**Background**
We are a young machinery company set up by Brussels sprout growers. Picking runs from autumn into winter, on mud, and crews are hard to find. We need a self-propelled tracked Brussels sprout harvester with four picking stations, an optical sorter and a 7 t tipping bunker. A crew of four feeds it by hand, seated and under cover. The first machines must be at work next season; after that we expect six a year.

**Goals**
- Cut four rows 620 mm apart, at most 80 mm above the soil, and follow rows that wander 250 mm to either side.
- Handle 1,300 plants an hour.
- Take stalks 25 to 50 mm thick, up to 115 mm across with their sprouts on, and keep sprouts of 20 to 45 mm.
- Carry 7 t and tip it into a trailer with 2.0 m sides that stands 0.5 m from the tracks.
- Work 12 hours on one tank.
- Travel at 4 km/h, climb a 20% ramp when full, and pick on side slopes of 10%.

**Constraints**
- Folded for moving: 10.5 m long, 4.0 m high and 3.0 m wide; height and width are the limits for farm machines on our roads.
- Empty mass at most 23 t; mean ground pressure at most 55 kPa when full.
- Rain, mud and frost. Electrics 24 V, at least IP54.
- Guards to the distances of ISO 13857. A station stops when its operator lets go of the control, and each seat has an emergency stop within reach.
- Bearings, belts and hoses come from catalogues and can be changed in a farm workshop.
- Build cost at most €420,000 per machine.

# The design

**What the field and the plant ask**

1. **Load cases.** I expect 20.5 t empty. With 7 t of crop and a crew of 4.8 kN, the tracks carry 27.5 × 9.81 + 4.8 = 275 kN. The manned cabin weighs about 53 kN. At 1,300 plants an hour each of four stations has 11 s per plant; I plan for 9.6 s, with the tools pulling for a third of that.

**Carrying 275 kN over mud**

2. **Shoes 750 wide.** The axles stand 3.73 m apart, so the pressure is 275 / (2 × 0.75 × 3.73) = 49 kPa. Shoes of 600 would give 61 kPa and fail. Chains, rollers, idlers and final drives are bought; six machines a year can't pay for our own.

3. **A welded frame of S355 box section.** The rails are 200 × 300 × 16. The cabin hangs ahead of them, and at full side shift one rail takes 78% of it: 53 kN × 2.8 m × 0.78 / 1,140 cm³ = about 100 MPa at the front cross beam. S355 yields at 355; the welds' fatigue on rough ground still has to be worked out. Castings would need patterns for six sets a year, so the cost aim settles on sawn stock and cut plate.

**Keeping saws and crew on the row**

4. **Cabin, saws and stations move as one.** Steering 27 t after every bend would tear the soil, and shifting only the saws would take the cut plant away from its operator. The cabin therefore rolls 300 to each side on a carriage, which rises 500 and dips 60 on a mast.

5. **The cabin floats on skids.** Two 80 mm cylinders at 48 bar carry 48 of the 53 kN, and the skids carry 5. On level ground the skids touch down when the cabin has dipped 15; the other 45 let them follow hollows. The blades run 65 above the skids' soles.

**Stripping stalks from 25 to 50 mm**

6. **Four hinged knives on a hollow rotor.** A fixed ring that passes a 50 mm stalk would stand 12.5 off a 25 mm one. These knives close from 70 to 20. Springs hold them open for the butt, flyweights close them at speed, and a heel on each arm keeps the edge 1 off the stalk. The spindle has an 80 bore and runs on two catalogue bearings, 100 × 150 × 24.

7. **Jaws, rollers, chopper.** Jaws with a 56 opening centre the butt. Two toothed rollers, open from 10 to 72, pull the stalk through at about 0.39 m/s. A chopper leaves the bare stalk on the field. Rubber stars 130 apart let a stalk with its sprouts pass, then throw out the crown.

**From sieve to bunker within 10.5 m**

8. **A steep elevator.** Two sieves with gaps of 15 meet over the sorter's belt, where two fans draw off leaves. The belt levels by 7°; a 10% slope is 5.7°. The elevator then climbs 2.46 m at 64°, with cleats 45 high. At 45° it would need 1.26 m more length, and the machine would be 10.65 m long.

**Pouring over a trailer's side**

9. **A high hinge.** A hinge at the bunker's floor, 880 up, could not pour over a 2.0 m side. The hinge lies at 2,850; the bunker turns 105° and a flap carries on its slope. Half a metre from the track the flap's underside is 2.36 m up. If a load level with the rim stuck, its middle would still lie 930 from the centreline, inside the track's edge at 1,450.

**Power, hoses and stopping**

10. **Hydraulic tools.** Their usual 63 kW would draw 2,600 A at 24 V. A 125 kW diesel drives two closed travel loops and a tandem work pump.

| Axis | Needs | Has |
|---|---|---|
| Track, 20% ramp, 15% rolling resistance | 95 kN / 2 × 0.287 m = 13.6 kN m | 22 kN m |
| Lift | 53 kN | 201 kN at 200 bar |
| Shift on a 10% slope | about 6 kN | 25 kN pulling |
| Tip, at the start | 69 kN × 1.62 m + about 30 for the bunker = 142 kN m | 314 kN × 0.82 m = 257 kN m |
| Tip, at the end, still full | about 50 kN m | 65 kN m |
| Knife head | 40 N m, to be tested | 23 × 285 / 145 = 45 N m |
| Saw | 20 N m, to be tested | 23 N m |

With the cabin centred, each mast roller takes 53 × 2.1 / 1.1 / 2 = 51 kN of its 70.

11. **Stopping.** Each operator holds down a foot switch. If it stopped only knife head, jaws and rollers, saw and chopper would run on; if it stopped these too but not the tracks, the machine would run over the uncut row. While picking, letting go of one switch therefore stops all stations, saws and choppers, and the tracks. The saws also stop whenever the tracks do. Raising the cabin shuts its float valves, and then the cabin's boards feed only levelling and canopy, so all its tools stop. Eight stop buttons and a trip ring round each feed mouth cut the only supply of everything that moves. Doors stay locked until saws and heads stand still.

12. **Hoses and cables.** They run along the frame, cross to the cabin in a hanging loop long enough for lift and shift, and reach the bunker at its hinge. Valve drivers sit in a sealed box in the cabin.

**Making six a year**

- Beams, rails, posts and conveyor channels: sawn stock, drilled in jigs, welded and painted.
- Skins, tanks, hoods and guards: laser-cut sheet, folded where needed. The hoods round the knife heads are stainless.
- Thick lugs and cheeks: plasma cut; the bunker's pivots are bored in line after welding.
- Head drums: turned from tube, 24 a year; bearing seats are finished after welding.
- Knife arms: milled from quenched and tempered flat bar. Blades: hardened stainless, ground.
- Chopper knives and shear bars: 450 HB wear plate, bolted.
- Bought: engine, pumps, motors, cylinders, bearings, belts, sorter head, seats, undercarriage.

**Assembly and service**

1. Weld frame, decks, mast and tip posts; fit the tracks.
2. Fit tanks, batteries, engine, pumps, cooler and hood.
3. Lower the carriage into the mast and pin its cylinders.
4. Build the stations on the bench; set them into the cabin with conveyors, sorter and saws; close the cabin.
5. Lower the cabin on to the carriage and bolt on its four trolleys.
6. Pin the bunker with its cylinders, then lay hoses and cables.

For a new belt or knife, a station panel unbolts and the head's hood comes off in two halves. The middle side windows unbolt for access to choppers and sorter.

**Check against the brief**

- Rows, cut height: met; 620, 65 above the skids' soles. Wander: met by the saws, 300 each way, but **missed** by the tracks: at 250 the next uncut row stands 1,300 from the centreline, and they reach 1,450. Tracks and shift rail must come in, and for plants over about 750 tall bunker, tip posts and service deck too, or the machine must steer along the bends.
- 1,300 plants an hour: 4 × 3,600 / 9.6 = 1,500; to be tested with a crew.
- Stalks and sprouts: sizes met. Sorting quality to be tested.
- 7 t: only after levelling, and not shown yet. The three heaps hold 6.4 t; a short tip should make room for the rest. Level with its rim the bunker holds about 14 m³, so loose sprouts must weigh 500 kg/m³; weigh some, and raise the walls if they are lighter.
- Trailer: met, 2.36 m.
- 12 hours: about 315 l can be used, and at about 21 l/h that gives 15 h; to be tested.
- 4 km/h: met, 4.5, from 250° a second on a radius of 0.287 m. Ramp: met on torque, **missed** at its foot: under the skids' toes, 3.6 m ahead of the front axle, it is 730 high, and they lift to 515. The lift must gain 220 or more. As the tail leaves the flat, the ground comes up to about 310 under the rear bumper, 1.56 m behind the rear axle, and the bumper hangs at 268; it must rise by 50 or more. Side slope: the sorter levels to 7°; picking to be tested.
- Folded size: met; 9.4 m long, 2.98 m wide, and 3.72 m high with the cabin raised 300 to clear the ground.
- Mass: 20.5 t is an estimate, to be weighed. Pressure: 49 kPa on that mass.
- 24 V: met. IP54: asked of all electrics; some bought units, such as the isolator and the terminal, still have to show it.
- ISO 13857: **missed** at the saws, whose teeth lie open in a throat 70 wide, at the choppers, whose knives run about 700 above their open outlets in the floor, at the leaf fans and sieves, which run 280 to 350 above theirs, under the elevator, whose cleats run open behind the cabin from 1.7 m up and need a belly plate, and at the four mouths. There the head's knives lie about 300 behind the panel, not 850, and the rubber stars are nearer. A stalk is too short for the full distance, and foot switch and trip ring don't keep a hand out. A feeder must push each butt on to the rollers, over 200 behind the knives, as hands do now, and then clear the mouth for the crown. Feeder, knives, jaws, rollers and stars must run only while both hands hold buttons, so far from the mouth that the tools stand still before a hand gets there; the crew's pace then has to be tested. The buttons don't guard a neighbour, who sits only 340 to the side of the mouth: screens must do that, and whether they leave room for the shoulders must be tried in the cabin. The saws stop whenever the tracks do, but longer fingers must keep people off them while they run; the fingers' reach has to be worked out. The cabin's tools stop when it is raised, but while it picks, fixed skirts down its sides must put the outlets out of reach; the skirts' depth has to be worked out against clearance in mud, and their shape against the front shift rail, which at full shift stands 270 outside the cabin's side.
- Station stop: met; while picking, one foot switch let go stops every station with its saw and chopper, and the tracks. How long saws, choppers and leaf fans take to run down is to be measured. Emergency stops: met, one over each seat, 1,050 above its cushion.
- Catalogue bearings, belts and hoses: met, except for the four bronze bushes of bunker and flap, which are turned to order.
- €420,000: not costed; bought units must be quoted and hours counted before release. Stock sections, no casting patterns and a bought undercarriage serve it.
- Rain, mud and frost: not shown; cold starts, and ice on sieves, belts and air nozzles, have to be tried.
- Crew: met, four seats under the roof. Next season: open until suppliers give delivery times.
- Weak spots: all tools at 200 bar, with tracks, fan and alternator, take 124 of 125 kW, and the feeders will come on top, so the engine must be larger. At full side shift the nearer mast rollers carry more than 51 kN. If the carriage passed nothing across to its other side, they would take 53 × 2.1 / 1.1 × 0.93 = 94 kN, over their 70; measure this on the first machine. They carry the crew, so they must be rated for at least 94 kN, which may ask for a larger mast channel.

The model that follows has none of these changes yet. Feeders, hand buttons, screens, saw fingers, skirts, belly plate and the stronger mast rollers all protect people, so each of them holds up its release.

design.py (build123d, millimetres) builds the pieces and their assembly, and ends with product, the parts list, where each made piece names the folder of its shop programs. Part 1 of 7:

FILE: design.py
"""Self-propelled tracked Brussels four picking stations, optical sorter, 7 t tipping bunker.
x is forward from the cabin's rear wall, y is left, z is up."""

from collections import defaultdict
from contextlib import contextmanager
from functools import cache
from math import acos, atan2, cos, degrees, dist, hypot, pi, radians, sin, sqrt, tan

from build123d import *


def radial(r, angle, centre=(0, 0)):
    return centre[0] + r * cos(radians(angle)), centre[1] + r * sin(radians(angle))


def swung(spot, pivot, angle):
    """A point of a plane, turned about a pivot."""
    return radial(dist(spot, pivot), degrees(atan2(spot[1] - pivot[1], spot[0] - pivot[0])) + angle, pivot)


def ram_size(bore, piston_rod, pin, base, end, pivot, angles):
    """Bore, rod, pin, and the lengths shut and open, of a cylinder that swings its end about a pivot."""
    return (bore, piston_rod, pin, *sorted(dist(base, swung(end, pivot, angle)) for angle in angles))


def spring_size(wire, outer, pin, centres):
    """Wire, outside, pin, and the fitted length of a tension spring that is hooked over two pins."""
    return wire, outer, pin, centres + pin + wire + 0.1


FWD, BACK, LEFT, RIGHT, UP, DOWN = (1, 0, 0), (-1, 0, 0), (0, 1, 0), (0, -1, 0), (0, 0, 1), (0, 0, -1)
SIDES = (-1, 1)  # right, left
ON = (Align.CENTER, Align.CENTER, Align.MIN)
UNDER = (Align.CENTER, Align.CENTER, Align.MAX)

# Standard faces and fasteners
PITCH = {3: 0.5, 4: 0.7, 5: 0.8, 6: 1, 8: 1.25, 10: 1.5, 12: 1.75, 16: 2, 20: 2.5}
CLEAR = {3: 3.4, 5: 5.5, 6: 6.6, 8: 9, 10: 11, 12: 13.5, 16: 17.5, 20: 22}
HEX = {8: (13, 5.3), 10: (16, 6.4), 12: (18, 7.5), 16: (24, 10), 20: (30, 12.5)}  # across flats, head height
SAE_PILOT, SAE_BOLTS, SAE_FLANGE, SAE_SEAT = 82.55, 106.4, 14, 83  # SAE A two-bolt motor flange, and its seat in a plate
SHAFT_D, SHAFT_L, KEY_W, KEY_TOP, KEYWAY_TOP = 25, 54, 8, 15.5, 15.8  # shaft with a DIN 6885 key 8 x 7
UCFL_BOLTS, UCFL_FLANGE, UCFL_HEIGHT, UCFL_HOLE, UCFL_LENGTH = 99, 13, 36, 16, 130  # UCFL 205 flange bearing
WASHER_T = 2.5  # ISO 7089 M12, over slots
RIVET_NUT = (11, 13)  # M8: its hole, and its length when set
CIRCLIP = {20: (19, 1.3, 28), 25: (23.9, 1.3, 34), 50: (47, 2.15, 62), 100: (96.5, 3.15, 116),  # DIN 471: groove, its width, outside
           52: (55, 2.15, 45), 150: (155, 4.15, 136)}  # DIN 472: groove, its width, inside
S235, S355, C45, CRMO = "mild steel S235", "structural steel S355", "steel C45", "alloy steel 42CrMo4"
INOX, BRONZE, EPDM, NBR = "stainless steel 304", "phosphor bronze", "rubber EPDM", "rubber NBR"
GREEN, WHITE, RED, BLACK, GREY = "#2c8a36 paint", "#dedce8 paint", "#8c1d1d paint", "#2b2a2c paint", "#9496a6 paint"
ZINC, DARK = "zinc steel", "blackened steel"

# Undercarriage: a bought chain of 171.45 pitch
SHOES, CHAIN_PITCH, SHOE_W, SPROCKET_TEETH = 54, 171.45, 750, 21
CHAIN_R = CHAIN_PITCH * SPROCKET_TEETH / (4 * pi)  # the sprocket takes a bush in every second gap
LINK_IN, LINK_OUT, SHOE_T, GROUSER, BUSH_D, LINK_GAP, LINK_W = 50, 40, 12, 25, 54, 70, 35
AXLE_Z = CHAIN_R + LINK_OUT + SHOE_T + GROUSER
WHEELBASE = SHOES * CHAIN_PITCH / 2 - pi * CHAIN_R
TRACK_Y, IDLER_X = 1075, -510
SPROCKET_X = IDLER_X - WHEELBASE
TRACK_BEAM, BEAM_X0, BEAM_X1, BEAM_Z = ("box", 260, 180, 16), -3850, -850, 300
BEAM_TOP = BEAM_Z + TRACK_BEAM[2]
ROLLER_PAD, ROLLER_D, ROLLER_BOLTS = ("rect", 60, 20), 125, (96, 200)
ROLLER_XS = [-3750 + 310 * k for k in range(10)]
ROLLER_Z = AXLE_Z - CHAIN_R + LINK_IN + ROLLER_D / 2
TOP_ROLLER_D, TOP_ROLLER_XS, TOP_ROLLER_BOLTS = 90, (-2900, -1700), 200
TOP_ROLLER_Z = AXLE_Z + CHAIN_R - LINK_IN - TOP_ROLLER_D / 2
LUG_T = 28  # the lugs of bought undercarriage parts
IDLER_PLATE_T, IDLER_GUIDE, IDLER_GUIDE_L, IDLER_GUIDE_Y = 20, ("channel", 120, 45, 20), 480, TRACK_BEAM[1] / 2  # the guides run on 110 past the yoke, for chain wear
GUIDE_BOX, GUIDE_BOX_X = ("box", 80, 120, 8), -1150  # backs each guide and laps the track beam, against the side load of a skid turn
RECOIL, RECOIL_Z, RECOIL_PIN, GREASE_VALVE_X = 60, BEAM_Z + TRACK_BEAM[2] / 2, (-1570, 410), -1220  # the spring's stroke, its axis, and the pin that takes its thrust
YOKE_HEAD, RECOIL_ROD = -300, (50, 260)  # from the idler's axle
DRIVE_PLATE_T, DRIVE_SPIGOT, DRIVE_BOLTS, HUB_D, SPROCKET_BOLTS, SPROCKET_T = 25, 220, (275, 16), 280, (330, 18), 44
DRIVE_PLATE_R, DRIVE_RIB, DRIVE_RING_D = 210, ("rect", 150, 20), 350

# Main frame
FRAME_RAIL, RAIL_Y, RAIL_X0, RAIL_X1 = ("box", 200, 300, 16), 540, -5800, -560
RAIL_TOP = BEAM_TOP + FRAME_RAIL[2]
CROSS_BEAM, CROSS_XS = ("box", 300, 180, 16), (-3200, -2250, -1300)
FRAME_TIE, TIE_XS = ("box", 200, 200, 16), (-5650, -4400, RAIL_X1 - 100)
BELLY_XS, BUMPER_Y, TRACK_GUARD = [(RAIL_X0, -3350), (-3050, -2400), (-2100, -1450), (-1150, RAIL_X1)], 640, ("rect", 15, 150)
RAIL_GAP, DRIVE_PLATE_L = 2 * RAIL_Y - FRAME_RAIL[1], CROSS_XS[0] - CROSS_BEAM[1] / 2 - SPROCKET_X

# Drums, pulleys and gears that the stations and conveyors share
PLATE, CHEEK_T = 12, 12
DRUM, DRUM_L, DRUM_GAP = ("tube", 110, 5), 250, 20
INNER = DRUM_L + 2 * DRUM_GAP  # between two cheeks
HUB_BOSS, HUB_STEPS, JOURNAL_NECK = 50, (18, 24), 32
GROOVE_W, GROOVE_DEPTH, GROOVE_ANGLE, VEE_H = 12.7, 14, 38, 10  # SPA V-belt
PULLEY_D, PULLEY_L, PULLEY_GROOVE, PULLEY_STANDOFF = 145, 40, 30, 17
MODULE, GEAR_TEETH, GEAR_FACE, GEAR_HUB, BACKLASH, GEAR_SCREWS = 5, 25, 18, 16, 0.4, 84
GEAR_CENTRES = MODULE * GEAR_TEETH
GEAR_SEAT = GEAR_FACE + GEAR_HUB + 2 + PLATE  # from a gear's face to the flange of its motor or hub
RING_D, UCFL_SCREW_Z, PILLOW_SCREW_Z = 34, -31.5, 17  # a bearing's inner ring, and where its set screw lies
STUB_L, YOKE_PIN = 74, 12  # a hub's shaft, and its cross hole from the end

# Pins, bushes and cylinders
THICK, PIN_D, PIN_L, PIN_FLANGE, PIN_BOLTS, BUSH = 30, 50, 98, (110, 12), 84, (60, 66)  # pins are H9/f7
GREASE_WAY, GREASE_PORT, NIPPLE_THREAD = 5, (4, 45), 5.5  # along a pin, and across it to its bush or eye
TRUNNION = {50: (20, 80, 20, 50), 25: (10, 45, 25, 25)}  # spigot, collar, its length, journal
EYE = {d: size[2] + size[3] / 2 for d, size in TRUNNION.items()}  # from the plate to the middle of the cylinder's eye
RAM_LUG = 70  # from the welded end to the pin

# Engine bay and tanks
BEARER = ("box", 150, 150, 10)
BEARER_TOP = RAIL_TOP + BEARER[2]
HOOD_X0, HOOD_X1, HOOD_Y, HOOD_TOP, HOOD_T, HOOD_LIP = -5820, -4840, 1200, 1960, 2, 60
ENGINE_X, DECK_T, ENGINE_DECK_T = (HOOD_X0 + HOOD_X1) / 2, 15, 20
ENGINE_DECK = BEARER_TOP + ENGINE_DECK_T
ENGINE_Y, CRANK_H, ENGINE_FEET, BELL_BOLTS = -150, 330, (460, 620, (0, 450)), (428.6, 12, 15)  # SAE J617 No. 3 housing
BELL_PILOT, BELL_FLANGE, PUMP_PILOT = 409.58, 12, 127  # of that housing, and of an SAE C pad
PUMP_BOX_T, PUMP_BOLTS, PUMP_PADS = 170, (114, 114), [(-270, 0), (270, 0), (0, 170)]  # SAE C pads
COOLER_Y, COOLER_FEET, STACK = 1010, (460, 0, (0, 100)), (-250, 620, 110)
COOLER_FACE, COOLER_FAN, COOLER_FAN_Z = COOLER_Y - 80, 620, 480
COOLER_PORTS = {"oil in": (-372, 130, 50), "oil out": (-372, 850, 50), "water in": (372, 850, 50), "water out": (372, 300, 50), "air in": (-372, 590, 50), "air out": (372, 715, 50),
                "case 1": (-372, 365, 25), "case 2": (-372, 215, 25), "case out": (372, 130, 32)}  # x, z and the hose
BULKHEAD_T, BULKHEAD_GAP, BULKHEAD_BOLTS = 3, 12, [(side * 440, COOLER_FACE - 28) for side in SIDES]  # it parts the hood at the cooler's face, and a rubber lip closes the gap
COWL, COWL_T, COWL_GAP = (660, 760, 90), 2, 10  # the cooler's cowl round the fan: width, height, depth; the gap is at the blades' tips
STOP_VALVE_AT, DRAIN_BLOCK_AT, BLOCK_BOLTS, DRAIN_PORTS, DRAIN_H = (-310, -400), (320, -400), 200, [-56, -28, 0, 28, 56], 80
HOOD_BOLTS = [(dx, side * (HOOD_Y + 22)) for dx in (-220, 220) for side in SIDES]
OUTRIGGER, OUTRIGGER_XS, SERVICE_YS = ("box", 100, 50, 6), (-4720, -4280), (-1400, 1080)
SERVICE_DECK = RAIL_TOP + OUTRIGGER[2] + DECK_T
OIL_TANK, OIL_AT, TANK_T, TANK_LID = (770, 680, 850), (-4430, -1060), 4, 8  # 420 l
OIL_BOLTS = [(x, OIL_TANK[1] / 2 + 30) for x in (-200, 0, 200)]
FUEL_TANK, FUEL_BOLTS = (1600, 850, 270), 600  # 350 l
OIL_FILLER, FUEL_FILLER, FUEL_DIP, HOSE_WINDOW = (-270, -200), (-420, 300), (-760, 200), (-4390, 690, 110, 130)
STUB, STUB_LENGTH, STUB_YS, STUB_Z = ("tube", 60.3, 3.6), 110, (-1100, -1010, -930, -770), 1040  # return, charge pumps, and the work pump's two inlets
STUB_SPOTS = [*[(y, STUB_Z) for y in STUB_YS], (STUB_YS[0], STUB_Z + 95)]  # the last, over the return, takes the case drains
DIP_PIPE, DIP_L, DIP_FOOT, DIP_SPAN = ("tube", 12, 1.5), 280, 20, 60
FILLER, FILLER_RISE, FILLER_L, FILLER_Z = ("tube", 76.1, 3), 71, 950, RAIL_TOP + 38.05  # the pipe lies on the left rail, and the riser's foot leaves 5% of the tank for expansion
FILLER_UPSTAND, FUEL_VENT, VENT_L, FUEL_DRAIN = 280, (-330, 300), 40, (-500, 0)
OIL_DRAIN, BAFFLE, CLEANOUT_AT, CLEANOUT_D, CLEANOUT_BOLTS, CLEANOUT_T = (-130, -190), (600, 700), (130, 60), 300, (345, 8), 6
FILTER_AT, FILTER_BOLTS, WORK_PUMP_L, PUMP_SECTIONS = (-370, -950), (150, 150), 660, (450, 610)
HATCH, HATCH_Z, HATCH_BOLTS = (1700, 700), 560, [(y, z) for y in (-825, 0, 825) for z in (-325, 325)]
HOOD_STOPS = [(side * 1050, 400) for side in SIDES]  # stop buttons on the hood's back
BATTERY_AT, BATTERY_BOLTS = [(-4500, -510), (-4500, -265)], 550
CABINET_AT, CABINET_BOLTS = (-4515, 930), (200, 560)  # its door opens over the left edge of the deck
COMPRESSOR_AT, COMPRESSOR_BOLTS = (-4640, 200), (260, 460)
VALVES_AT, VALVE_BOLTS = (-4330, 300), (120, 560)
ISOLATOR_AT = (-4330, -60)

# Mast and carriage
CHANNEL, WHEEL_D = ("channel", 200, 80, 20), 158
MAST_X, MAST_Y, MAST_Z0, MAST_Z1, MAST_TIE = RAIL_X1 + CHANNEL[1] / 2, RAIL_Y, 380, 2250, ("box", 100, 100, 8)
MAST_BOX, RAIL_CAP_T = ("box", 200, 100, 12), 20  # a closed section backs each channel, and both stand on the capped end of a rail
MAST_OUT = MAST_Y + MAST_BOX[2]
LIFT, DIP, SHIFT = 500, 60, 300  # the cabin rises by LIFT, and follows its skids down by DIP
MAST_WHEELS = [(MAST_X - 1, 540), (MAST_X + 1, 1640)]
WHEEL_W, WHEEL_GAP, WHEEL_HUB, SIDE_ROLLER = 52, 18, 110, (40, 24)  # the gap is from the plate that carries a roller to its channel
CHEEK_Y = MAST_Y - CHANNEL[2] - WHEEL_GAP - THICK  # the inner face of a carriage cheek
FORK, FORK_Z, FORK_X0 = ("box", 120, 200, 16), 530, -340
SHIFT_RAIL_XS, SHIFT_RAIL_Y, SHIFT_WHEEL_Y = (343, 1837), 1320, 930  # the backs of the rear and front rails
LIFT_FOOT_T = 50
LIFT_Y, LIFT_ZS, LIFT_X = 220, (640, 1560), RAIL_X1 + LIFT_FOOT_T + EYE[50]
LIFT_RAM = (80, 50, 50, LIFT_ZS[1] - LIFT_ZS[0] - DIP, LIFT_ZS[1] - LIFT_ZS[0] + LIFT)
FLOAT_Z, FLOAT_BOLTS = 1600, (110, 850)  # the accumulator station on the right mast box
SHIFT_BASE_Y, SHIFT_END_Y, SHIFT_LUG, SHIFT_LUG_ROOT, SHIFT_LUG_Z = 450, -700, 178, 160, FORK_Z + CHANNEL[1] / 2 - CHANNEL[3]
SHIFT_RAM = (50, 30, 25, SHIFT_BASE_Y - SHIFT_END_Y - SHIFT, SHIFT_BASE_Y - SHIFT_END_Y + SHIFT)

# Picking station. Its origin is the stalk's axis on the front of the station plate.
ROW, STATION_X, STATION_Z, FLOOR_Z = 620, 1792, 1550, 776
LANES = [-1040 + ROW * k for k in range(4)]
STATION_PLATE, HANGER_BOLTS = (-152, 466, -215, 700), [(-100, 675), (410, 675)]
HEAD_PLATE_T, HEAD_BOLTS, STALK_BORE = 10, [(-130, -105), (130, -105), (0, 168)], 80
MAIN_BEARING = (100, 150, 24)  # 6020
HEAD_DRUM_D, HEAD_LIP, HEAD_DRUM_L, HEAD_SEAT = 220, 8, 66, MAIN_BEARING[1] - 0.01  # the seat is K7
SPINDLE_X, SPINDLE_FLANGE = 7, (140, 14)
ROTOR_D, ROTOR_T, ROTOR_X, ROTOR_PILOT, ROTOR_GROOVE, ROTOR_SCREWS = 285, 24, 94, 90, 11, (116, 6, 18.5)
KNIVES, KNIFE_PIVOT, KNIFE_SWING, ARM_T = 4, (-85, -30), 17, 19.8  # the blades close from 70 to 20
ARM_HALF, ARM_HUB, BLADE_SCREWS, BLADE_T, BLADE_RISE = 7, 32, [(77, -1), (93, -1)], 2, 72
FLYWEIGHT_D, FLYWEIGHT_R, FLYWEIGHT_ANGLE, FLYWEIGHT_NECK = 46, 48, 119, 20  # springs hold the knives open for the butt; at speed these close them on the stalk
BLADE_KNEE, BLADE_REACH, BLADE_W, BLADE_TIP, BLADE_BEVEL = 9, 34, 30, 12, 25  # the edge runs 28 ahead of the blade's screws, more than half the largest sprout
HEEL_R, HEEL_REACH = 7, 21.4  # the arm's heel rides on the stripped stalk, and keeps the edge 1 off it
ANCHOR_D, ANCHOR_H, ARM_ANCHOR, DISC_ANCHOR, STOP_D = 6, 27, 30, (25, -64), 8
KNIFE_STOPS = [swung((62, -ARM_HALF - STOP_D / 2), (0, 0), -KNIFE_SWING), swung((20, (FLYWEIGHT_NECK + STOP_D) / 2), (0, 0), FLYWEIGHT_ANGLE)]  # open, shut
KNIFE_SPRING = spring_size(1.6, 12, ANCHOR_D, dist(DISC_ANCHOR, radial(ARM_ANCHOR, -KNIFE_SWING)))
RIB_Y, RIB_T, HEAD_MOTOR_Z, MOTOR_TRAVEL = 136, 10, 560, 40
MOTOR_PLATE_X = ROTOR_X + ROTOR_GROOVE - PULLEY_GROOVE - PULLEY_STANDOFF
JAW_PLATE_X, JAW_Z, JAW_T, JAW_OPEN, JAW_W, JAW_BORE, BUFFER = 270, 300, 10, 35, 60, 56, (40, 46)
BUFFER_AT = radial(hypot(95, (JAW_W + BUFFER[0]) / 2), JAW_OPEN - 90 + degrees(atan2((JAW_W + BUFFER[0]) / 2, 95)), (GEAR_CENTRES / 2, JAW_Z))
EJECT_X, EJECT_Z, STAR_R, STAR_ROOT, STAR_FINGERS, STAR_T, STAR_PITCH, STAR_BORE = 330, 145, 80, 63, 8, 12, 45, DRUM[1] + 0.2  # over the sieve; a stalk with its sprouts passes the gap of 130, its crown does not
SHROUD_XS, SHROUD_Y, SHROUD_ZS, SHROUD_T, SHROUD_FLANGE = (70, 210), RIB_Y + RIB_T, (-230, 335), 2, 60
SHROUD_BOLTS, APRON, APRON_XS, APRON_BOLTS = [(100, 320), (170, 320)], [(13, -152), (72, -226)], (12, 68), [(80, 368), (120, 368)]
SHROUD_WAY, SHROUD_LIFT = 302, 110  # each half of the hood comes off sideways, and then forward between two stations, in a slit that starts at this y
INTAKE_X, INTAKE_TEETH, INTAKE_CORE, SWING_Y, INTAKE_CHEEK_Y = -85, 21, 90, 48, 61
INTAKE_RINGS, RING_W, RING_GAP = 4, 14, 8
INTAKE_W = INTAKE_RINGS * (RING_W + RING_GAP) - RING_GAP
SWING_PIVOT, SWING_LIFT, SWING_HALF, PIVOT_D = (-340, 100), 7, 28, 20  # each roller swings; together they open from 10 to 72
SWING_TOOTH = 30
SWING_STOPS = [(SWING_PIVOT[0] + 70, SWING_PIVOT[1] - SWING_HALF - 6), radial(hypot(60, SWING_HALF + 6), SWING_LIFT + degrees(atan2(SWING_HALF + 6, 60)), SWING_PIVOT)]
CLAMP_X, CLAMP_ZS, CLAMP_Y, CLAMP_PIN = -200, (-95, 95), -90, 16
CLAMP_SPRING = spring_size(5, 30, CLAMP_PIN, CLAMP_ZS[1] - CLAMP_ZS[0])
YOKE_L, YOKE_REACH, CROSS_YS, GEAR_Y = 24, 16, (148, 260), 302
WORM_Y, WORM_Z, WORM_RATIO, WORM_BOLTS, WORM_FLANGE, INTAKE_MOTOR_Z = 395, -GEAR_CENTRES / 2 - 63, 15, (84, 84), 22, 370
STALK_TUBE, STALK_TUBE_X, SENSOR_X, SENSOR_BOLT = ("tube", 88.9, 3.2), -148, 190, 34  # the sensor sees the butt between jaws and knives
CHOPPER_X, CHOPPER_FRONT, CHOPPER_BACK, CHOPPER_W, CHOPPER_T = -536, -440, -582, 196, 8
CHOPPER_TOP, CHOPPER_L, CHOPPER_KNIFE, FOOT_T, FOOT_BOLTS = 210, 460, (29, 160, 8), 8, 240  # a knife's height, length and thickness
KNIFE_HOLDER, KNIFE_BOLTS, SHEAR_BAR, SHEAR_BOLTS = ("rect", 25, 15), [(12, y) for y in (-60, 0, 60)], (41.5, 75.5, 130), [(56, z) for z in (-110, 110)]
CHOPPER_FOOT = FLOOR_Z + FOOT_T - STATION_Z
BRIDGE_Z = CHOPPER_TOP - CHOPPER_L - 2 * DRUM_GAP - CHEEK_T
GUARD_T, GUARD_BACK, GUARD_BOLTS = 3, -630, [(CHOPPER_BACK + 15, z) for z in (-200, 120)]
BELT_GUARD_T, RIB_SHOULDER, RIB_TOP = 2, 405, (MOTOR_PLATE_X + 70, 660)
HEAD_GUARD_BOLTS, INTAKE_GUARD_BOLTS, INTAKE_GUARD_ZS = [(side * 115, 386) for side in SIDES], [(298, -180), (298, 465)], (-212, 485)

# Conveyors. Each has its origin on the drive drum, x toward the tail roller and z on the carrying side.
SIDE, CONVEYOR_TIE, CHEEK, BELT_T, TAKE_UP = ("channel", 200, 30, 4), ("box", 60, 40, 3), 100, 4, 30
LEG = ("box", 40, 40, 3)
GUIDE, ELEVATOR_GUIDE, GUIDE_Z = ("box", 25, 25, 2), ("box", 25, 50, 2), DRUM[1] / 2 + BELT_T + 3  # over each edge of a belt
BOOT_R, BOOT_T, BOOT_SIDE_T, BOOT_LIP, BOOT_BACK, FOOT_HALF = 110, 2, 3, (-30, 165), -60, 85  # round the elevator's tail
SORTER_Y = LANES[0] + ROW / 2
ELEVATOR_HEAD, ELEVATOR_L, ELEVATOR_SLOPE, ELEVATOR_SIDE, CLEAT = (-625, 3295), 2740, 64, ("channel", 240, 30, 4), (45, 6, 48)  # cleats: height, thickness, count
COVER_T, COVER_L, COVER_BOLTS = 2, 1500, [(x, side * (INNER / 2 + 18)) for x in (200, 800, 1400) for side in SIDES]
SIEVE_X, SIEVE_Y, SIEVE_Z, SIEVE_L, SIEVE_GAP, SIEVE_PITCH = STATION_X + 200, -580, 1185, 1660, 15, 30
SIEVE_LEGS, SIEVE_WALL = (280, 1450), (6, 130)
SIDE_SIEVE_Y, SIDE_SIEVE_L = -870, 320  # it brings the first lane's crop to the sorter from the right
SORTER_X, SORTER_Z, SORTER_L, SORTER_TILT = 830, 950, 1300, 7
PILLOW_H, PILLOW_BOLTS, PILLOW_BASE, PIVOT_XS = 36.5, 105, 15, (1180, 2220)  # UCP 205
SORTER_AXIS = FLOOR_Z + PILLOW_H
SORTER_HEAD_X, NOZZLE_X, SORTER_BOLTS, SORTER_RAM_X, SORTER_RAM_BASE = 1040, -265, (140, INNER + 36), 1460, (-160, FLOOR_Z + RAM_LUG)
SORTER_RAM_END = (SORTER_Y + INNER / 2 + SIDE[3] + RAM_LUG, 990)
SORTER_RAM = ram_size(32, 20, 25, SORTER_RAM_BASE, SORTER_RAM_END, (SORTER_Y, SORTER_AXIS), (-SORTER_TILT, SORTER_TILT))
FAN_X, FAN_Z, FAN_W, FAN_RS, FAN_OUTLET, DUCT = 1040, 1280, 150, (260, 200), 160, ("tube", 120, 2)
FAN_YS = [lane + ROW / 2 for lane in LANES[1:3]]
SUCTION, SUCTION_T, SUCTION_Z = (134, 200, 275), 2, 1075  # two hoods over the sorter's belt, where all four lanes have met
SUCTION_XS = [1470 + k * SUCTION[0] for k in range(2)]
DUCT_LEGS = [(1300, FAN_YS[0]), (1300, FAN_YS[1]), (SUCTION_XS[1], -60)]
SPREADER_X, SPREADER_Z, SPREADER_L = -1050, 2950, 2525  # from the bunker's middle
LOW_SIDE, PLOUGH_ANGLE, PLOUGH_T, PLOUGH_TOP = ("channel", 150, 30, 4), 35, 6, 134  # the left side lies under the belt's face
PLOUGHS = {"Front plough": (1380, 40), "Rear plough": (400, -40)}  # where each starts on the right side, and the y from which it sweeps the belt
# The three heaps hold 11.2 m3 at a slope of 30 degrees, 6.4 t; a short tip levels them for the rest of the bunker's 14 m3.
BRACKET_XS, BRACKET_W = (0, 335), 60  # under the elevator
REAR_RAIL_TOP = FLOOR_Z + BRACKET_XS[1] * tan(radians(ELEVATOR_SLOPE))

# Cabin
CABIN_L, CABIN_Y, SKIN_T, FLOOR_T, FLOOR_END = 3300, 1350, 2, 8, 2850
FRAME_Y = CABIN_Y - SKIN_T
SIDE_BEAM, FLOOR_BEAM, WHEEL_BEAM, SILL = ("box", 100, 120, 8), ("box", 60, 120, 8), ("box", 80, 120, 12), ("box", 50, 100, 4)
SILL_TAIL = 90  # behind the cabin, and cut back underneath: at the lift's lowest it passes 30 from a track that is fully taken up
BEAM_UNDER = FLOOR_Z - FLOOR_T - SIDE_BEAM[2]
FLOOR_Y = FRAME_Y - SIDE_BEAM[1]
FLOOR_BEAM_XS = (30, 230, 1080, 1950, 2820)
TROLLEY_BOLTS = 196
FLOOR_SEAMS = (0, FLOOR_BEAM_XS[2], FLOOR_BEAM_XS[3], FLOOR_END)
POST, POST_XS, WALL_RAIL, ROOF_RIM = ("box", 80, 50, 4), (40, 1000, 1820, CABIN_L - 40), ("box", 50, 50, 3), ("rect", 50, 10)
POST_Y = FRAME_Y - POST[2] / 2
SKIRT_Z, WINDOW_ZS, PANE_T, PANE_LAP, PANE_GAP, SEAL_T = 700, (1090, 1860), 4, 12, 3, 3
EAVE_Z, ROOF_SLOPE, BOW, ROOF_PANELS = 2580, 6.9, ("box", 70, 60, 4), 3
ROOF_L = round(CABIN_L / cos(radians(ROOF_SLOPE)) / ROOF_PANELS) * ROOF_PANELS
ROOF_BOLT_XS, LAMP_YS, AERIAL_AT = (300, 1400, 1900, 3000), (-650, 650), (400, -1170)
BRIDGE, BRIDGE_TOP, HANGER, HANGER_Z = ("box", 60, 80, 4), 2150, ("angle", 80, 80, 12), 2178
CRUSH_TUBE = ("tube", 21.3, 3.2)  # in the post, round the hanger's bolt
REAR_GAP, BACK_SEAM, BACK_RAIL_ZS = 200, 400, (REAR_RAIL_TOP - BRIDGE[2] / 2, 2510)  # the gap is on each side of the elevator
BACK_BOLT_YS = (SORTER_Y + REAR_GAP + 40, BACK_SEAM - 40)  # the panel behind the boards and valves comes off
CABIN_INLET, INLET_WINDOW, GROMMET_LAP = (880, 1540), (300, 140), 20  # the hoses' loops hang clear of the carriage over the whole shift
CANOPY_AT, CANOPY_DROP, CANOPY_L, CANOPY_RANGE, CANOPY_HINGE_Y = (3370, 2110), 21, 1150, (-11, 69), 1100
CANOPY_SIDE, CANOPY_RAIL, CANOPY_BAR, CANOPY_Y, CANOPY_START = ("box", 40, 60, 3), ("box", 60, 40, 3), ("box", 40, 40, 3), 1286, 45
CANOPY_RAM_BASE, CANOPY_RAM_END = (3170, 1300), (300, -10)
CANOPY_RAM = ram_size(32, 20, 25, CANOPY_RAM_BASE, swung((CANOPY_AT[0] + CANOPY_RAM_END[0], CANOPY_AT[1] + CANOPY_RAM_END[1]), CANOPY_AT, -CANOPY_DROP), CANOPY_AT, [-a for a in CANOPY_RANGE])
SKID, SKID_XS, SKID_Y, SKID_Z = ("box", 100, 60, 4), (2250, 3180), FLOOR_Y + SIDE_BEAM[1] / 2, 65  # their soles run 27 under the saws' spindles
SKID_POST, SKID_POST_XS = ("box", 80, 50, 6), (2400, 2950)
SEAT_X, SEAT_BOLTS = 2650, (260, 240)
SEAT_YS = [min(lane + 280, 1070) for lane in LANES]  # each beside its station; the last leaves a shoulder's room to the door
TERMINAL_AT, TERMINAL_BOLTS = (2720, (SEAT_YS[1] + SEAT_YS[2]) / 2), 120  # between the middle seats
FOOTWELL_L, FOOTWELL_Z, FOOTWELL_T, TOE_BOARD = 400, 530, 4, 230
GUARD_RAIL_AT, RAIL_FLANGE, RAIL_BOLTS = (3240, 930), (60, 130, 8), 90  # closes the front, 695 from the backrests
PEDAL_SPOTS, PEDAL_BOLTS = [(3125, y - 95) for y in SEAT_YS], 170
SEAT_STOP_X, BUTTON_OFFSET, SIDE_STOP_Z = 2780, 54, 900  # a stop button hangs over each seat, and one stands outside each rear post
SAW_HOSE_WINDOW = (2170, 1180, 240, 70)
PARTITION_X, PARTITION_POST, PARTITION_Y, PARTITION_ZS = 2207, ("box", 100, 80, 4), 1240, (1330, 2060)  # a wall between crew and stations: its back, posts and rails
PARTITION_FACE, PANEL_ROWS = PARTITION_X + BRIDGE[1], [z + 20 for z in PARTITION_ZS]
PANEL_Y, PANEL_W, PANEL_BOLTS = -sum(LANES) / len(LANES), ROW - 4, 520  # a station's panel, from the stalk's axis
KICK_X, KICK_W, KICK_BOLTS, KICK_ROW, KICK_FOOT_X = 2303, 1218, 900, PARTITION_ZS[0] - 20, 2328  # the two lower panels
MOUTH, MOUTH_L, TRIP_RING = ("tube", 190, 3), 60, (250, 184, 25)  # an arm that follows a stalk into it presses the ring
DOOR_FRAME, DOOR_GAP, DOOR_OPEN, LINTEL_Z = ("box", 40, 25, 2), 6, 90, 2100  # each front bay is a door
DOOR_XS, DOOR_ZS = (POST_XS[2] + POST[1] / 2 + DOOR_GAP, POST_XS[3] - POST[1] / 2 - DOOR_GAP), (FLOOR_Z - FLOOR_T + DOOR_GAP, LINTEL_Z - DOOR_GAP)
STILE_XS = (DOOR_XS[0] + DOOR_FRAME[1] / 2, DOOR_XS[1] - DOOR_FRAME[1] / 2)
HINGE_X, HINGE_OUT, HINGE_ZS, HINGE_T = DOOR_XS[0] - DOOR_GAP / 2, 14, (930, 1980), 5
HINGE_BOLTS = (DOOR_FRAME[1] + DOOR_GAP, 66)
LOCK_Z, LOCK_BOLTS, ARMATURE_T, ARMATURE_BOLTS, HANDLE_Z, HANDLE_BOLTS = 1110, 100, 5, 190, 900, 160
DOOR_STEP_XS, DOOR_STEP_Z = (2860, 3180), 400
HATCH_LAP, HATCH_BOLT_ZS, HATCH_BOLT_X = 35, (1200, 1750), 16  # the middle panes come off with their frames
CABIN_VALVES_AT, BOARD_BOX_AT, CABIN_DRAIN_AT = [(700, 800), (350, 800), (640, 100)], (330, -60), (450, -1100)

# Saws
SAW_X, SAW_Z, SAW_D, SAW_T, SAW_BORE = 3190, 80, 300, 3, 30
SAW_YS = [ROW * (k - 1.5) for k in range(4)]
SAW_BEARING, SAW_FLANGE, SAW_SEAT, SAW_LIP, SAW_HUB = (25, 52, 15), (135, 18), 70, 3, 24  # 6205; depths count down from the motor's face
SAW_SEAL, SAW_SOCKET_L = (32, 47, 7), SHAFT_L - 10 + 2  # DIN 3760; the motor's shaft ends 2 short of its socket's floor
SAW_TOP = SAW_Z + SAW_T + SAW_HUB + 2 * SAW_BEARING[2] + SAW_SEAT
SAW_PLATE_Z = SAW_TOP - SAW_FLANGE[1] - PLATE
SAW_LEG, SAW_GUARD_R, SAW_GUARD_T, SAW_OPENING = ("box", 60, 100, 6), 165, 4, 90  # the guard is open over this angle
FINGER_Z, FINGER_T, SAW_THROAT = SAW_Z + SAW_T + 5, 10, 70  # two fingers cover the teeth there, and let a stalk through but no boot
SAW_SOCKET_D, SAW_KEY_SLOT, SAW_THREAD = 42, 43, (20, 33)

# Bunker. Its section is drawn in y and z, and x counts from its middle.
BUNKER_X, BUNKER_HALF, BUNKER_Y, BUNKER_TOP, WALL_T, BUNKER_BAYS = -2405, 1605, -1350, 2850, 3, 3
BAY = 2 * (BUNKER_HALF - WALL_T) / BUNKER_BAYS
RIB, RIM, TIP_POST = ("box", 100, 100, 6), ("box", 100, 50, 4), ("box", 150, 150, 16)
BUNKER_FLOOR, BILGE, SEAM_H, SLOPE, LIP = RAIL_TOP + RIB[1], 170, 100, 66, 98
TIP_AT, TIP_RANGE, TIP_RAM_BASE, TIP_RAM_END, TIP_POST_TOP = (1400, 2850), 105, (900, 1030), (620, 2560), 2660
TIP_RAM = ram_size(100, 70, 50, TIP_RAM_BASE, TIP_RAM_END, TIP_AT, (0, -TIP_RANGE))
CLEVIS_T, CLEVIS_GAP, CLEVIS_R, CLEVIS_BACK, CLEVIS_ANGLE = 25, 50, 56, 92, 137  # both eyes of a tip cylinder lie between two plates
RAM_BEAM_WINDOW = RIB[1] + 20  # in each end wall: the beam is welded all round to the cheek behind it, and so is the window's edge
CLEVIS_X = BUNKER_HALF + THICK
CLEVIS_XS = (CLEVIS_X, CLEVIS_X + CLEVIS_T + CLEVIS_GAP)
SLOPE_L = (TIP_AT[1] + BEARER[1] / 2 * cos(radians(SLOPE)) - BUNKER_FLOOR) / sin(radians(SLOPE))
KNEE = (TIP_AT[0] - BEARER[1] / 2 * sin(radians(SLOPE)) - SLOPE_L * cos(radians(SLOPE)), BUNKER_FLOOR)
KNEE_MITRE = tan(radians(SLOPE / 2))
END_SEAMS, STEP_XS, STEP_ZS, STEP_W, STEP_T = (-500, 350), (955, 1505), (760, 1110), 60, 12
END_RIB_L, STRUT_Y, STRUT_LEAN = BUNKER_TOP - RIM[1] - BUNKER_FLOOR - WALL_T, 380, 8  # the strut takes the tip cylinder's push down to the floor
FLAP_AT, FLAP_LEAN, FLAP_L, FLAP_RANGE, FLAP_DEPTH, FLAP_HALF = (1446, 3010), 95, 1450, (-30, 70), 360, BUNKER_HALF - 2  # swung out, its face runs on from the slope
FLAP_TUBE, FLAP_RAIL, FLAP_RAILS, FLAP_FACE, FLAP_SKIN_T, RUBBER_T = ("tube", 100, 4), ("box", 60, 60, 4), (110, 760, 1420), 50, 2, 3  # a steel skin backs the rubber
FLAP_TAIL = 58  # the sheet passes over the hinge tube, up to the bunker's lip
FLAP_SHEET = 2 * (FLAP_HALF - CHEEK_T) / BUNKER_BAYS
FLAP_RAM_BASE, FLAP_LEVER, WALL_PAD_T = (400, 2800), 350, FLAP_HALF + PLATE - BUNKER_HALF
FLAP_RAM = ram_size(50, 30, 25, FLAP_RAM_BASE, radial(FLAP_LEVER, FLAP_LEAN, FLAP_AT), FLAP_AT, FLAP_RANGE)
LID_T, LID_TOP, LID_Y, LID_SKIRT, LID_W, LID_FRONT, LID_DROP = 1.5, 3130, -30, 2560, 1030, 985, (610, 1800, 1900)  # the dark cover; the drop's width, foot, and the back's foot
LID_BACK = LID_FRONT - 3 * LID_W
LID_NOTCH, INLET_SLOT = (380, -400), (-800, 50, 460)  # the cover's rear left corner is cut away, so far and to this y; the sight slot's y, width and length
INLET_TOP, INLET_FOOT, INLET_Y, INLET_BEVEL, INLET_CHUTE = 3420, 2930, -170, 130, (1475, 3025, 32, 190, 55)  # the chute's foot, slope, length and neck

# Valve driver boards and their box
BOARD, BOARD_CORNER, BOARD_HOLES, BOARDS, BOARD_PITCH, BOARD_Z = (90, 120, 1.6), 3, (80, 110), 5, 125, 16
TERMINAL_X, POWER_Y, SENSOR_Y = 37, 38.5, -31.5  # the middles of the terminal blocks
BOARD_YS = [BOARD_PITCH * (k - (BOARDS - 1) / 2) for k in range(BOARDS)]
BOX, BOX_WALL, BOX_BOLTS, BOX_SCREWS, GLAND_Z, GLAND_BORE = (170, 680, 70), 4, (120, 720), (152, 662), 40, 14
FUSE_BOX_AT, FUSE_BOX_BOLTS, FUSE_BOX_H = (130, 520), 170, 160

# Hose and cable ways
HOSE_D, MAIN_HOSE_D, LOOP_D, SUCTION_D, RAIL_SIDE, RISER_X, TRUNK_AT = 16, 25, 32, 63, RAIL_Y + 118, RAIL_X1 - 30, (1400, 2000)
PILOT_D, LEAK_D, BEHIND_X = 12, 8, PARTITION_FACE - 30  # the stations' hoses stay behind the partition


# ---- Sketches and stock

def at(x=0, y=0, z=0, up=UP, turn=0):
    """A place whose z axis points along up; its x axis lies level, and is then turned about z."""
    level = Vector(UP).cross(Vector(up))
    return Location(Plane((x, y, z), level if level.length > 1e-9 else FWD, up)) * Rot(0, 0, turn)


def ring(pcd, count, first=0):
    return [radial(pcd / 2, first + 360 * k / count) for k in range(count)]


def grid(width, height, centre=(0, 0)):
    return [(centre[0] + i * width / 2, centre[1] + j * height / 2) for i in SIDES for j in SIDES]


def pair(span, angle=0, centre=(0, 0)):
    return [radial(side * span / 2, angle, centre) for side in SIDES]


def sized(points, d):
    return [(x, y, d) for x, y in points]


def oblong(x0, x1, y0, y1):
    return [(x0, y0), (x1, y0), (x1, y1), (x0, y1)]


def outline(points):
    """A face through corners (x, y) or (x, y, radius)."""
    with BuildSketch(mode=Mode.PRIVATE) as sketch:
        corners = [p[:2] for p in points]
        area = sum(a[0] * b[1] - a[1] * b[0] for a, b in zip(corners, corners[1:] + corners[:1]))
        Polygon(*(corners if area > 0 else corners[::-1]), align=None)
        for x, y, r in (p for p in points if len(p) > 2):
            fillet(sketch.vertices().sort_by_distance((x, y, 0))[0], r)
    return sketch.sketch


def plate(corners, thickness, holes=(), windows=(), slots=()):
    """A flat piece on z = 0, with holes (x, y, d), windows (x, y, width, height) and slots (x, y, d, travel, angle)."""
    with BuildPart() as piece:
        with BuildSketch():
            add(outline(corners))
            for x, y, d in holes:
                with Locations((x, y)):
                    Circle(d / 2, mode=Mode.SUBTRACT)
            for x, y, width, height in windows:
                with Locations((x, y)):
                    RectangleRounded(width, height, 8, mode=Mode.SUBTRACT)
            for x, y, d, travel, angle in slots:
                with Locations((x, y)):
                    SlotCenterToCenter(travel, d, rotation=angle, mode=Mode.SUBTRACT)
        extrude(amount=thickness)
    return piece.part


def profile(size):
    """A stock section: ("box", w, h, wall), ("tube", d, wall), ("channel", w, h, wall), ("angle", w, h, wall) or ("rect", w, h)."""
    kind, w, *rest = size
    h, wall = rest[0], rest[-1]
    with BuildSketch(mode=Mode.PRIVATE) as sketch:
        if kind == "box":
            RectangleRounded(w, h, 1.5 * wall)
            RectangleRounded(w - 2 * wall, h - 2 * wall, 0.5 * wall, mode=Mode.SUBTRACT)
        elif kind == "tube":
            Circle(w / 2)
            Circle(w / 2 - wall, mode=Mode.SUBTRACT)
        elif kind == "channel":
            Rectangle(w, h, align=(Align.CENTER, Align.MIN))
            with Locations((0, wall)):
                Rectangle(w - 2 * wall, h, align=(Align.CENTER, Align.MIN), mode=Mode.SUBTRACT)
        elif kind == "angle":
            Polygon((0, 0), (w, 0), (w, wall), (wall, wall), (wall, h), (0, h), align=None)
        else:
            Rectangle(w, h)
    return sketch.sketch


def bar(size, length, start=0, end=0, holes=()):
    """A length of stock along z. Its ends are mitred about y by start and end; holes are (place of the mouth, d, depth)."""
    with BuildPart() as piece:
        with BuildSketch(Plane.XY.offset(-size[1])):
            add(profile(size))
        extrude(amount=length + 2 * size[1])
        for z, mitre, keep in ((0, start, Keep.TOP), (length, end, Keep.BOTTOM)):
            split(bisect_by=Plane((0, 0, z), z_dir=(-sin(radians(mitre)), 0, cos(radians(mitre)))), keep=keep)
        for mouth, d, depth in holes:
            with Locations(mouth):
                Cylinder(d / 2, depth, align=UNDER, mode=Mode.SUBTRACT)
    return piece.part


def strip(path, thickness, radius):
    """The section of a folded sheet round its middle line; radius is the inside one, unless a corner (x, y, radius) has its own."""
    ways = [(Vector(b[:2]) - Vector(a[:2])).normalized() for a, b in zip(path, path[1:])]
    faces = {side: [] for side in SIDES}
    for k, (x, y, inside) in enumerate((*corner, radius)[:3] for corner in path):
        before, after = ways[max(k - 1, 0)], ways[min(k, len(ways) - 1)]
        across, turn = Vector(UP).cross(before + after) / (1 + before.dot(after)), before.cross(after).Z
        for side, points in faces.items():
            p = Vector(x, y) + across * (side * thickness / 2)
            points.append((p.X, p.Y, inside + thickness * (side * turn < 0)) if abs(turn) > 1e-9 else (p.X, p.Y))
    return outline(faces[-1] + faces[1][::-1])


def folded(path, thickness, width, radius=None):
    """A sheet folded along lines parallel to z."""
    with BuildPart() as piece:
        extrude(strip(path, thickness, radius or 1.5 * thickness), amount=width, dir=UP)
    return piece.part


def half_section(outside, inside=(), edge=0.5):
    """Half the section of a round piece, from steps (diameter, length) up z. Outer corners are chamfered, but not those of grooves."""
    def corners(steps, sign):
        points, z = [], 0
        for k, (d, length) in enumerate(steps):
            for near, height, inward in ((k - 1, z, 1), (k + 1, z + length, -1)):
                other, other_length = steps[near] if 0 <= near < len(steps) else (d - sign * 99, 99)
                if edge and d and sign * (d - other) >= 5 * edge and other_length > 5:
                    points += [(d / 2 - sign * edge, height), (d / 2, height + inward * edge)][::inward]
                else:
                    points.append((d / 2, height))
            z += length
        return points
    bore = inside or [(0, sum(length for _, length in outside))]
    return Plane.XZ * outline(corners(outside, 1) + corners(bore, -1)[::-1])


def turned(outside, inside=(), edge=0.5):
    with BuildPart() as piece:
        revolve(half_section(outside, inside, edge), Axis.Z)
    return piece.part


def block(x0, x1, y0, y1, z0, z1, radius=0):
    """A block between six faces, its upright edges rounded."""
    with BuildPart(mode=Mode.PRIVATE) as piece:
        with BuildSketch(Plane.XY.offset(z0)):
            add(outline([(x, y, radius) if radius else (x, y) for x, y in oblong(x0, x1, y0, y1)]))
        extrude(amount=z1 - z0)
    return piece.part


def rod(place, d, length):
    """A round body from a place along its z axis; a negative length goes into the face."""
    return Solid.make_cylinder(d / 2, abs(length), Plane.XY.offset(min(length, 0))).moved(place)


def drilled(points, d, z, depth):
    """Holes down from the height z, to be subtracted."""
    return [rod(at(x, y, z), d, -depth) for x, y in points]


def tapped(points, d, z0, z1, place=Location()):
    """The threads of a bought unit."""
    return [{"male": False, "d": d, "pitch": PITCH[d], "from": list((place * Pos(x, y, z0)).position), "to": list((place * Pos(x, y, z1)).position)} for x, y in points]


def made(material, finish=None, **more):
    return {"material": material, "finish": finish or material, **more}


def bought(name, kg=None, finish=None, material="steel", **more):
    return {"bought": name, **({"grams": round(kg * 1000), "material": material} if kg else {}), **({"finish": finish} if finish else {}), **more}


def gear_outline(teeth):
    """An involute wheel of MODULE, with a tooth on +x; its roots are as a hob with rounded tips leaves them."""
    pitch, nose, pressure = MODULE * teeth / 2, MODULE / 4, radians(20)
    base, tip, thickness = pitch * cos(pressure), pitch + MODULE, pi * MODULE / 2 - BACKLASH / 2
    involute = lambda r: tan(acos(base / r)) - acos(base / r)

    def root_point(normal):
        across, up = MODULE / tan(normal) + nose * cos(normal), pitch - MODULE - nose * sin(normal)
        rolled = thickness / 2 + MODULE * tan(pressure) + nose / cos(pressure) + MODULE / tan(normal)
        return hypot(across, up), degrees(rolled / pitch - atan2(across, up))

    root = [root_point(radians(normal)) for normal in (20, 28, 40, 60, 90)]
    radii = [root[0][0] + (tip - root[0][0]) * (k / 4) ** 1.5 for k in range(1, 5)]
    flank = root[:1] + [(r, degrees(thickness / (2 * pitch) + involute(pitch) - involute(r))) for r in radii]
    with BuildSketch(mode=Mode.PRIVATE) as sketch:
        with BuildLine():
            for k in range(teeth):
                middle, after = 360 * k / teeth, 360 * (k + 1) / teeth
                for side in SIDES:
                    for curve in (root, flank):
                        Spline(*[radial(r, middle + side * half) for r, half in curve])
                RadiusArc(radial(tip, middle - flank[-1][1]), radial(tip, middle + flank[-1][1]), -tip)
                RadiusArc(radial(root[-1][0], middle + root[-1][1]), radial(root[-1][0], after - root[-1][1]), -root[-1][0])
        make_face()
    return sketch.sketch


def vee(r, z, depth):
    """The section of an SPA groove or belt, from the rim r inward."""
    foot = GROOVE_W / 2 - depth * tan(radians(GROOVE_ANGLE / 2))
    return Plane.XZ * outline([(r, z - GROOVE_W / 2), (r, z + GROOVE_W / 2), (r - depth, z + foot), (r - depth, z - foot)])


def keyway(length, screw_z):
    """A keyway on +x, and the M8 set screw's hole over it, to be subtracted."""
    return [block(0, KEYWAY_TOP, -KEY_W / 2, KEY_W / 2, 0, length), rod(at(0, 0, screw_z, FWD), 8, HUB_BOSS / 2 + 1)]


def sae_holes(x, y, angle):
    return [(x, y, SAE_SEAT), *sized(pair(SAE_BOLTS, angle, (x, y)), 12)]


def ring_thread(z):
    return tapped([(0, 0)], 6, RING_D / 2, SHAFT_D / 2, at(0, 0, z, LEFT))


def oval_flange(bolts, d, thickness, hole=CLEAR[12], length=None):
    """A two-bolt flange below z = 0, its bolts on x."""
    end = (length or bolts + 24) / 2
    with BuildPart(mode=Mode.PRIVATE) as piece:
        with BuildSketch():
            Polygon((-end, -9), (-12, -d / 2), (12, -d / 2), (end, -9), (end, 9), (12, d / 2), (-12, d / 2), (-end, 9), align=None)
            fillet(vertices(), 8)
            with Locations(*pair(bolts)):
                Circle(hole / 2, mode=Mode.SUBTRACT)
        extrude(amount=-thickness)
    return piece.part


def pin_holes(x, y, angle=0):
    return [(x, y, PIN_D), *sized(pair(PIN_BOLTS, angle, (x, y)), 12)]


def on_slope(run, out=0):
    """A point up the bunker's left wall, or outside it."""
    return radial(out, SLOPE - 90, radial(run, SLOPE, KNEE))


def slope_y(z):
    return KNEE[0] + (z - KNEE[1]) / tan(radians(SLOPE))


# ---- Fasteners

def hex_bolt(d, length):
    flats, head = HEX[d]
    with BuildPart() as piece:
        with BuildSketch():
            RegularPolygon(flats / 2, 6, major_radius=False)
        extrude(amount=head)
        Cylinder(d / 2, length, align=UNDER)
    return piece.part


def socket_screw(d, length, head_d, head, key):
    with BuildPart() as piece:
        Cylinder(d / 2, length, align=UNDER)
        if head:
            Cylinder(head_d / 2, head, align=ON)
        with BuildSketch(Plane.XY.offset(head)):
            RegularPolygon(key / 2, 6, major_radius=False)
        extrude(amount=-d / 2, mode=Mode.SUBTRACT)
    return piece.part


def lock_nut(d, height, collar):
    with BuildPart() as piece:
        with BuildSketch():
            RegularPolygon(HEX[d][0] / 2, 6, major_radius=False)
        extrude(amount=height)
        Cylinder(0.45 * HEX[d][0], height + collar, align=ON)
        Hole(d / 2)
    return piece.part


def circlip(size):
    groove, width, rim = CIRCLIP[size]
    with BuildPart() as piece:
        Cylinder(max(groove, rim) / 2, width - 0.1, align=ON)
        Hole(min(groove, rim) / 2)
        with Locations((groove / 2, 0)):
            Box(30, size / 8, 10, mode=Mode.SUBTRACT)
    return piece.part


def make_bolt_m8x16():
    return hex_bolt(8, 16)


def make_bolt_m8x20():
    return hex_bolt(8, 20)


def make_bolt_m10x30():
    return hex_bolt(10, 30)


def make_grease_nipple():
    with BuildPart() as piece:
        extrude(outline(ring(8, 6)), amount=3, dir=UP)
        Cylinder(2, 8, align=ON)
        with Locations((0, 0, 7.5)):
            Sphere(3.25)
        Cylinder(3, NIPPLE_THREAD, align=UNDER)
    return piece.part


def make_drain_plug():
    with BuildPart() as piece:
        extrude(outline(ring(19.6, 6)), amount=12, dir=UP)
        Cylinder(13, 4, align=ON)
        Cylinder(10, PLATE, align=UNDER)
    return piece.part


def make_bolt_m12x25():
    return hex_bolt(12, 25)


def make_bolt_m12x30():
    return hex_bolt(12, 30)


def make_flange_bolt():
    with BuildPart() as piece:
        extrude(outline(ring(18.5, 6)), amount=11.5, dir=UP)
        Cylinder(13.3, 2, align=ON)
        Cylinder(6, 25, align=UNDER)
    return piece.part


def make_rivet_nut():
    """Its flush head is z = 0; the bulge that setting raises behind the wall is left out"""
    with BuildPart() as piece:
        Cylinder(RIVET_NUT[0] / 2, RIVET_NUT[1], align=UNDER)
        Hole(4)
    return piece.part

def make_bolt_m12x45():
    return hex_bolt(12, 45)


def make_bolt_m16x45():
    return hex_bolt(16, 45)


def make_bolt_m20x50():
    return hex_bolt(20, 50)


def make_nut_m12():
    return lock_nut(12, 10.8, 3.6)


def make_washer_m12():
    return turned([(24, WASHER_T)], [(13, WASHER_T)], 0)


def make_nut_m20():
    return lock_nut(20, 18, 6)


def make_set_screw():
    return socket_screw(8, 10, 8, 0, 4)


def make_ring_screw():
    """One of the two that a bearing's ring has"""
    return socket_screw(6, 6, 6, 0, 3)


def make_circlip_20():
    return circlip(20)


def make_circlip_25():
    return circlip(25)


def make_circlip_50():
    return circlip(50)


def make_circlip_52():
    return circlip(52)


def make_circlip_100():
    return circlip(100)


def make_circlip_150():
    return circlip(150)


# ---- Undercarriage

def chain_places():
    """Each pin of the chain and the middle of each link, in turn, with x along the chain and y outward; the sprocket's axis is the origin."""
    half, result = WHEELBASE + pi * CHAIN_R, []
    for k in range(2 * SHOES):
        lap, run = divmod(k * CHAIN_PITCH / 2, half - 1e-6)
        bent = degrees(max(run - WHEELBASE, 0) / CHAIN_R)
        result.append(Pos(lap * WHEELBASE, 0) * Rot(0, 0, 180 * lap) * Pos(min(run, WHEELBASE), 0) * Rot(0, 0, -bent) * Pos(0, CHAIN_R))
    return result


def make_track_chain():
    half, top = CHAIN_PITCH / 2 - 3, LINK_OUT + SHOE_T
    grousers = [(x + dx, y) for x, tip in ((58, top + GROUSER - 6), (0, top + GROUSER), (-58, top + GROUSER - 6)) for dx, y in ((11, top), (6, tip), (-6, tip), (-11, top))]
    shoe = outline([(-half, LINK_OUT), (half, LINK_OUT), (half, top), *grousers, (-half, top)])
    with BuildPart() as piece:
        with BuildSketch(Plane.XY.offset(LINK_GAP / 2), Plane.XY.offset(-LINK_GAP / 2 - LINK_W)):
            with Locations((WHEELBASE / 2, 0)):
                SlotCenterToCenter(WHEELBASE, 2 * (CHAIN_R + LINK_OUT + 4))
                SlotCenterToCenter(WHEELBASE, 2 * (CHAIN_R - LINK_IN), mode=Mode.SUBTRACT)
        extrude(amount=LINK_W)
        with BuildSketch():
            with Locations(*chain_places()[1::2]):
                add(shoe)
        extrude(amount=SHOE_W / 2, both=True)
        with Locations(*[pin for pin in chain_places()[::2] if pin.position.X > 200]):  # the bushes in the sprocket's wrap are left out
            Cylinder(BUSH_D / 2, LINK_GAP)
    return piece.part


def make_sprocket():
    with BuildPart() as piece:
        Cylinder(CHAIN_R + 14, SPROCKET_T)
        Cylinder(CHAIN_R - LINK_IN, LINK_GAP + 30)
        with PolarLocations(CHAIN_R, SPROCKET_TEETH, start_angle=90):
            Cylinder(BUSH_D / 2 + 0.1, SPROCKET_T, mode=Mode.SUBTRACT)
        with PolarLocations(CHAIN_R + 14, SPROCKET_TEETH, start_angle=90):
            Cylinder(BUSH_D / 2 + 7, SPROCKET_T, mode=Mode.SUBTRACT)
        add([rod(at(z=DRIVE_PLATE_T - SPROCKET_T / 2), 440, 60), rod(at(z=-SPROCKET_T / 2), 440, -60)], mode=Mode.SUBTRACT)
        Hole(HUB_D / 2 + 0.1)
        with Locations(*ring(*SPROCKET_BOLTS)):
            Hole(CLEAR[16] / 2)
    return piece.part


def make_final_drive():
    """The fixed flange with the piston motor and its valve block; z = 0 is the middle of the track."""
    face = -TRACK_BEAM[1] / 2
    with BuildPart() as piece:
        add(rod(at(z=face), 320, LUG_T))
        add(rod(at(z=face + LUG_T), 200, 120))
        add(rod(at(z=face), DRIVE_SPIGOT - 0.07, -140))
        add(block(-75, 75, -75, 75, face - 200, face - 140, 12))
        add(drilled(ring(*DRIVE_BOLTS), 20, face + LUG_T, LUG_T), mode=Mode.SUBTRACT)
    return piece.part


def make_final_drive_hub():
    face = -TRACK_BEAM[1] / 2 + LUG_T
    with BuildPart() as piece:
        add(rod(at(z=face + 1), HUB_D, 290))
        chamfer(piece.edges().sort_by(Axis.Z)[-1], 12)
        add(rod(at(z=-SPROCKET_T / 2), 375, -DRIVE_PLATE_T))
        add(rod(at(z=face), 200.1, 120.5), mode=Mode.SUBTRACT)
        add(drilled(ring(*SPROCKET_BOLTS), 16, -SPROCKET_T / 2, DRIVE_PLATE_T), mode=Mode.SUBTRACT)
        add([rod(at(x, y, face + 291), 16, 5) for x, y in ring(220, 12)])  # cover screws
    return piece.part


def make_idler_yoke():
    """Axle, slide arms, cross head and push rod; the axle is z, and x points forward."""
    half, high = IDLER_GUIDE_Y - IDLER_GUIDE[3] - 0.5, IDLER_GUIDE[1] / 2 - IDLER_GUIDE[3] - 0.5
    with BuildPart() as piece:
        Cylinder(30, 2 * half)
        add([block(YOKE_HEAD, 50, -high, high, *sorted((side * 85, side * half)), 10) for side in SIDES])
        add([block(YOKE_HEAD, YOKE_HEAD + 30, -high, high, -half, half), block(YOKE_HEAD, YOKE_HEAD + 30, 0, 65, -45, 45)])
        add(rod(at(YOKE_HEAD, RECOIL_Z - AXLE_Z, 0, BACK), *RECOIL_ROD))
    return piece.part


def make_recoil_unit():
    """Spring and grease cylinder, on a foot that is pinned in the track beam; the idler's axle is the origin."""
    pin, front = (RECOIL_PIN[0] - IDLER_X, RECOIL_PIN[1] - AXLE_Z), YOKE_HEAD - RECOIL - 20
    with BuildPart() as piece:
        add(rod(at(front, RECOIL_Z - AXLE_Z, 0, BACK), 120, front - pin[0] - 50))
        add(block(pin[0] - 50, pin[0] + 60, BEAM_Z + TRACK_BEAM[3] - AXLE_Z, pin[1] + 48, -80, 80, 10))
        add(rod(at(GREASE_VALVE_X - IDLER_X, pin[1] + 12, -75), 14, 150))  # grease valve, on both sides
        add([rod(at(YOKE_HEAD, RECOIL_Z - AXLE_Z, 0, BACK), RECOIL_ROD[0] + 0.1, RECOIL_ROD[1] + RECOIL), rod(at(*pin, -80), PIN_D + 0.5, 160)], mode=Mode.SUBTRACT)
    return piece.part


def make_recoil_pin():
    groove, width, _ = CIRCLIP[PIN_D]
    return turned([(60, 8), (PIN_D - 0.3, TRACK_BEAM[1] + 0.5), (groove, width), (PIN_D - 0.3, 5)])


def make_idler_guide():
    return bar(IDLER_GUIDE, IDLER_GUIDE_L)


def make_guide_box():
    return bar(GUIDE_BOX, BEAM_X1 + IDLER_PLATE_T + IDLER_GUIDE_L - GUIDE_BOX_X)


def make_idler_wheel():
    tread = CHAIN_R - LINK_IN
    with BuildPart() as piece:
        Cylinder(tread, LINK_GAP + 2 * LINK_W)
        Cylinder(tread + 18, LINK_GAP - 6)
        add([rod(at(z=side * 20), 2 * tread - 70, side * 60) for side in SIDES], mode=Mode.SUBTRACT)
        Cylinder(65, 169)
        Hole(30.05)
    return piece.part


def roller_axle(height, lug, holes):
    """An axle along y with a collar at each end, and their lugs at z = height."""
    with BuildPart() as piece:
        add(rod(at(0, -120, 0, LEFT), 40, 240))
        for y in (-120, 84):
            add(rod(at(0, y, 0, LEFT), 56, 36))
            add(block(-28, 28, y, y + 36, 0, height))
            add(block(*lug, y, y + 36, height - LUG_T, height))
        add(drilled(holes, CLEAR[16], height, LUG_T), mode=Mode.SUBTRACT)
    return piece.part


def roller_shell(d):
    with BuildPart() as piece:
        add(rod(at(0, -83.5, 0, LEFT), d, 167))
        add([rod(at(0, side * 83.5, 0, (0, -side, 0)), d + 24, 11) for side in SIDES])
        add(rod(at(0, -90, 0, LEFT), 40.1, 180), mode=Mode.SUBTRACT)
    return piece.part


def make_track_roller_axle():
    return roller_axle(BEAM_Z - ROLLER_PAD[2] - ROLLER_Z, (-66, 66), grid(*ROLLER_BOLTS))


def make_track_roller():
    return roller_shell(ROLLER_D)


def make_top_roller_axle():
    return roller_axle(TOP_ROLLER_Z - BEAM_TOP, (-28, 66), pair(TOP_ROLLER_BOLTS, 90, (ROLLER_BOLTS[0] / 2, 0)))


def make_top_roller():
    return roller_shell(TOP_ROLLER_D)
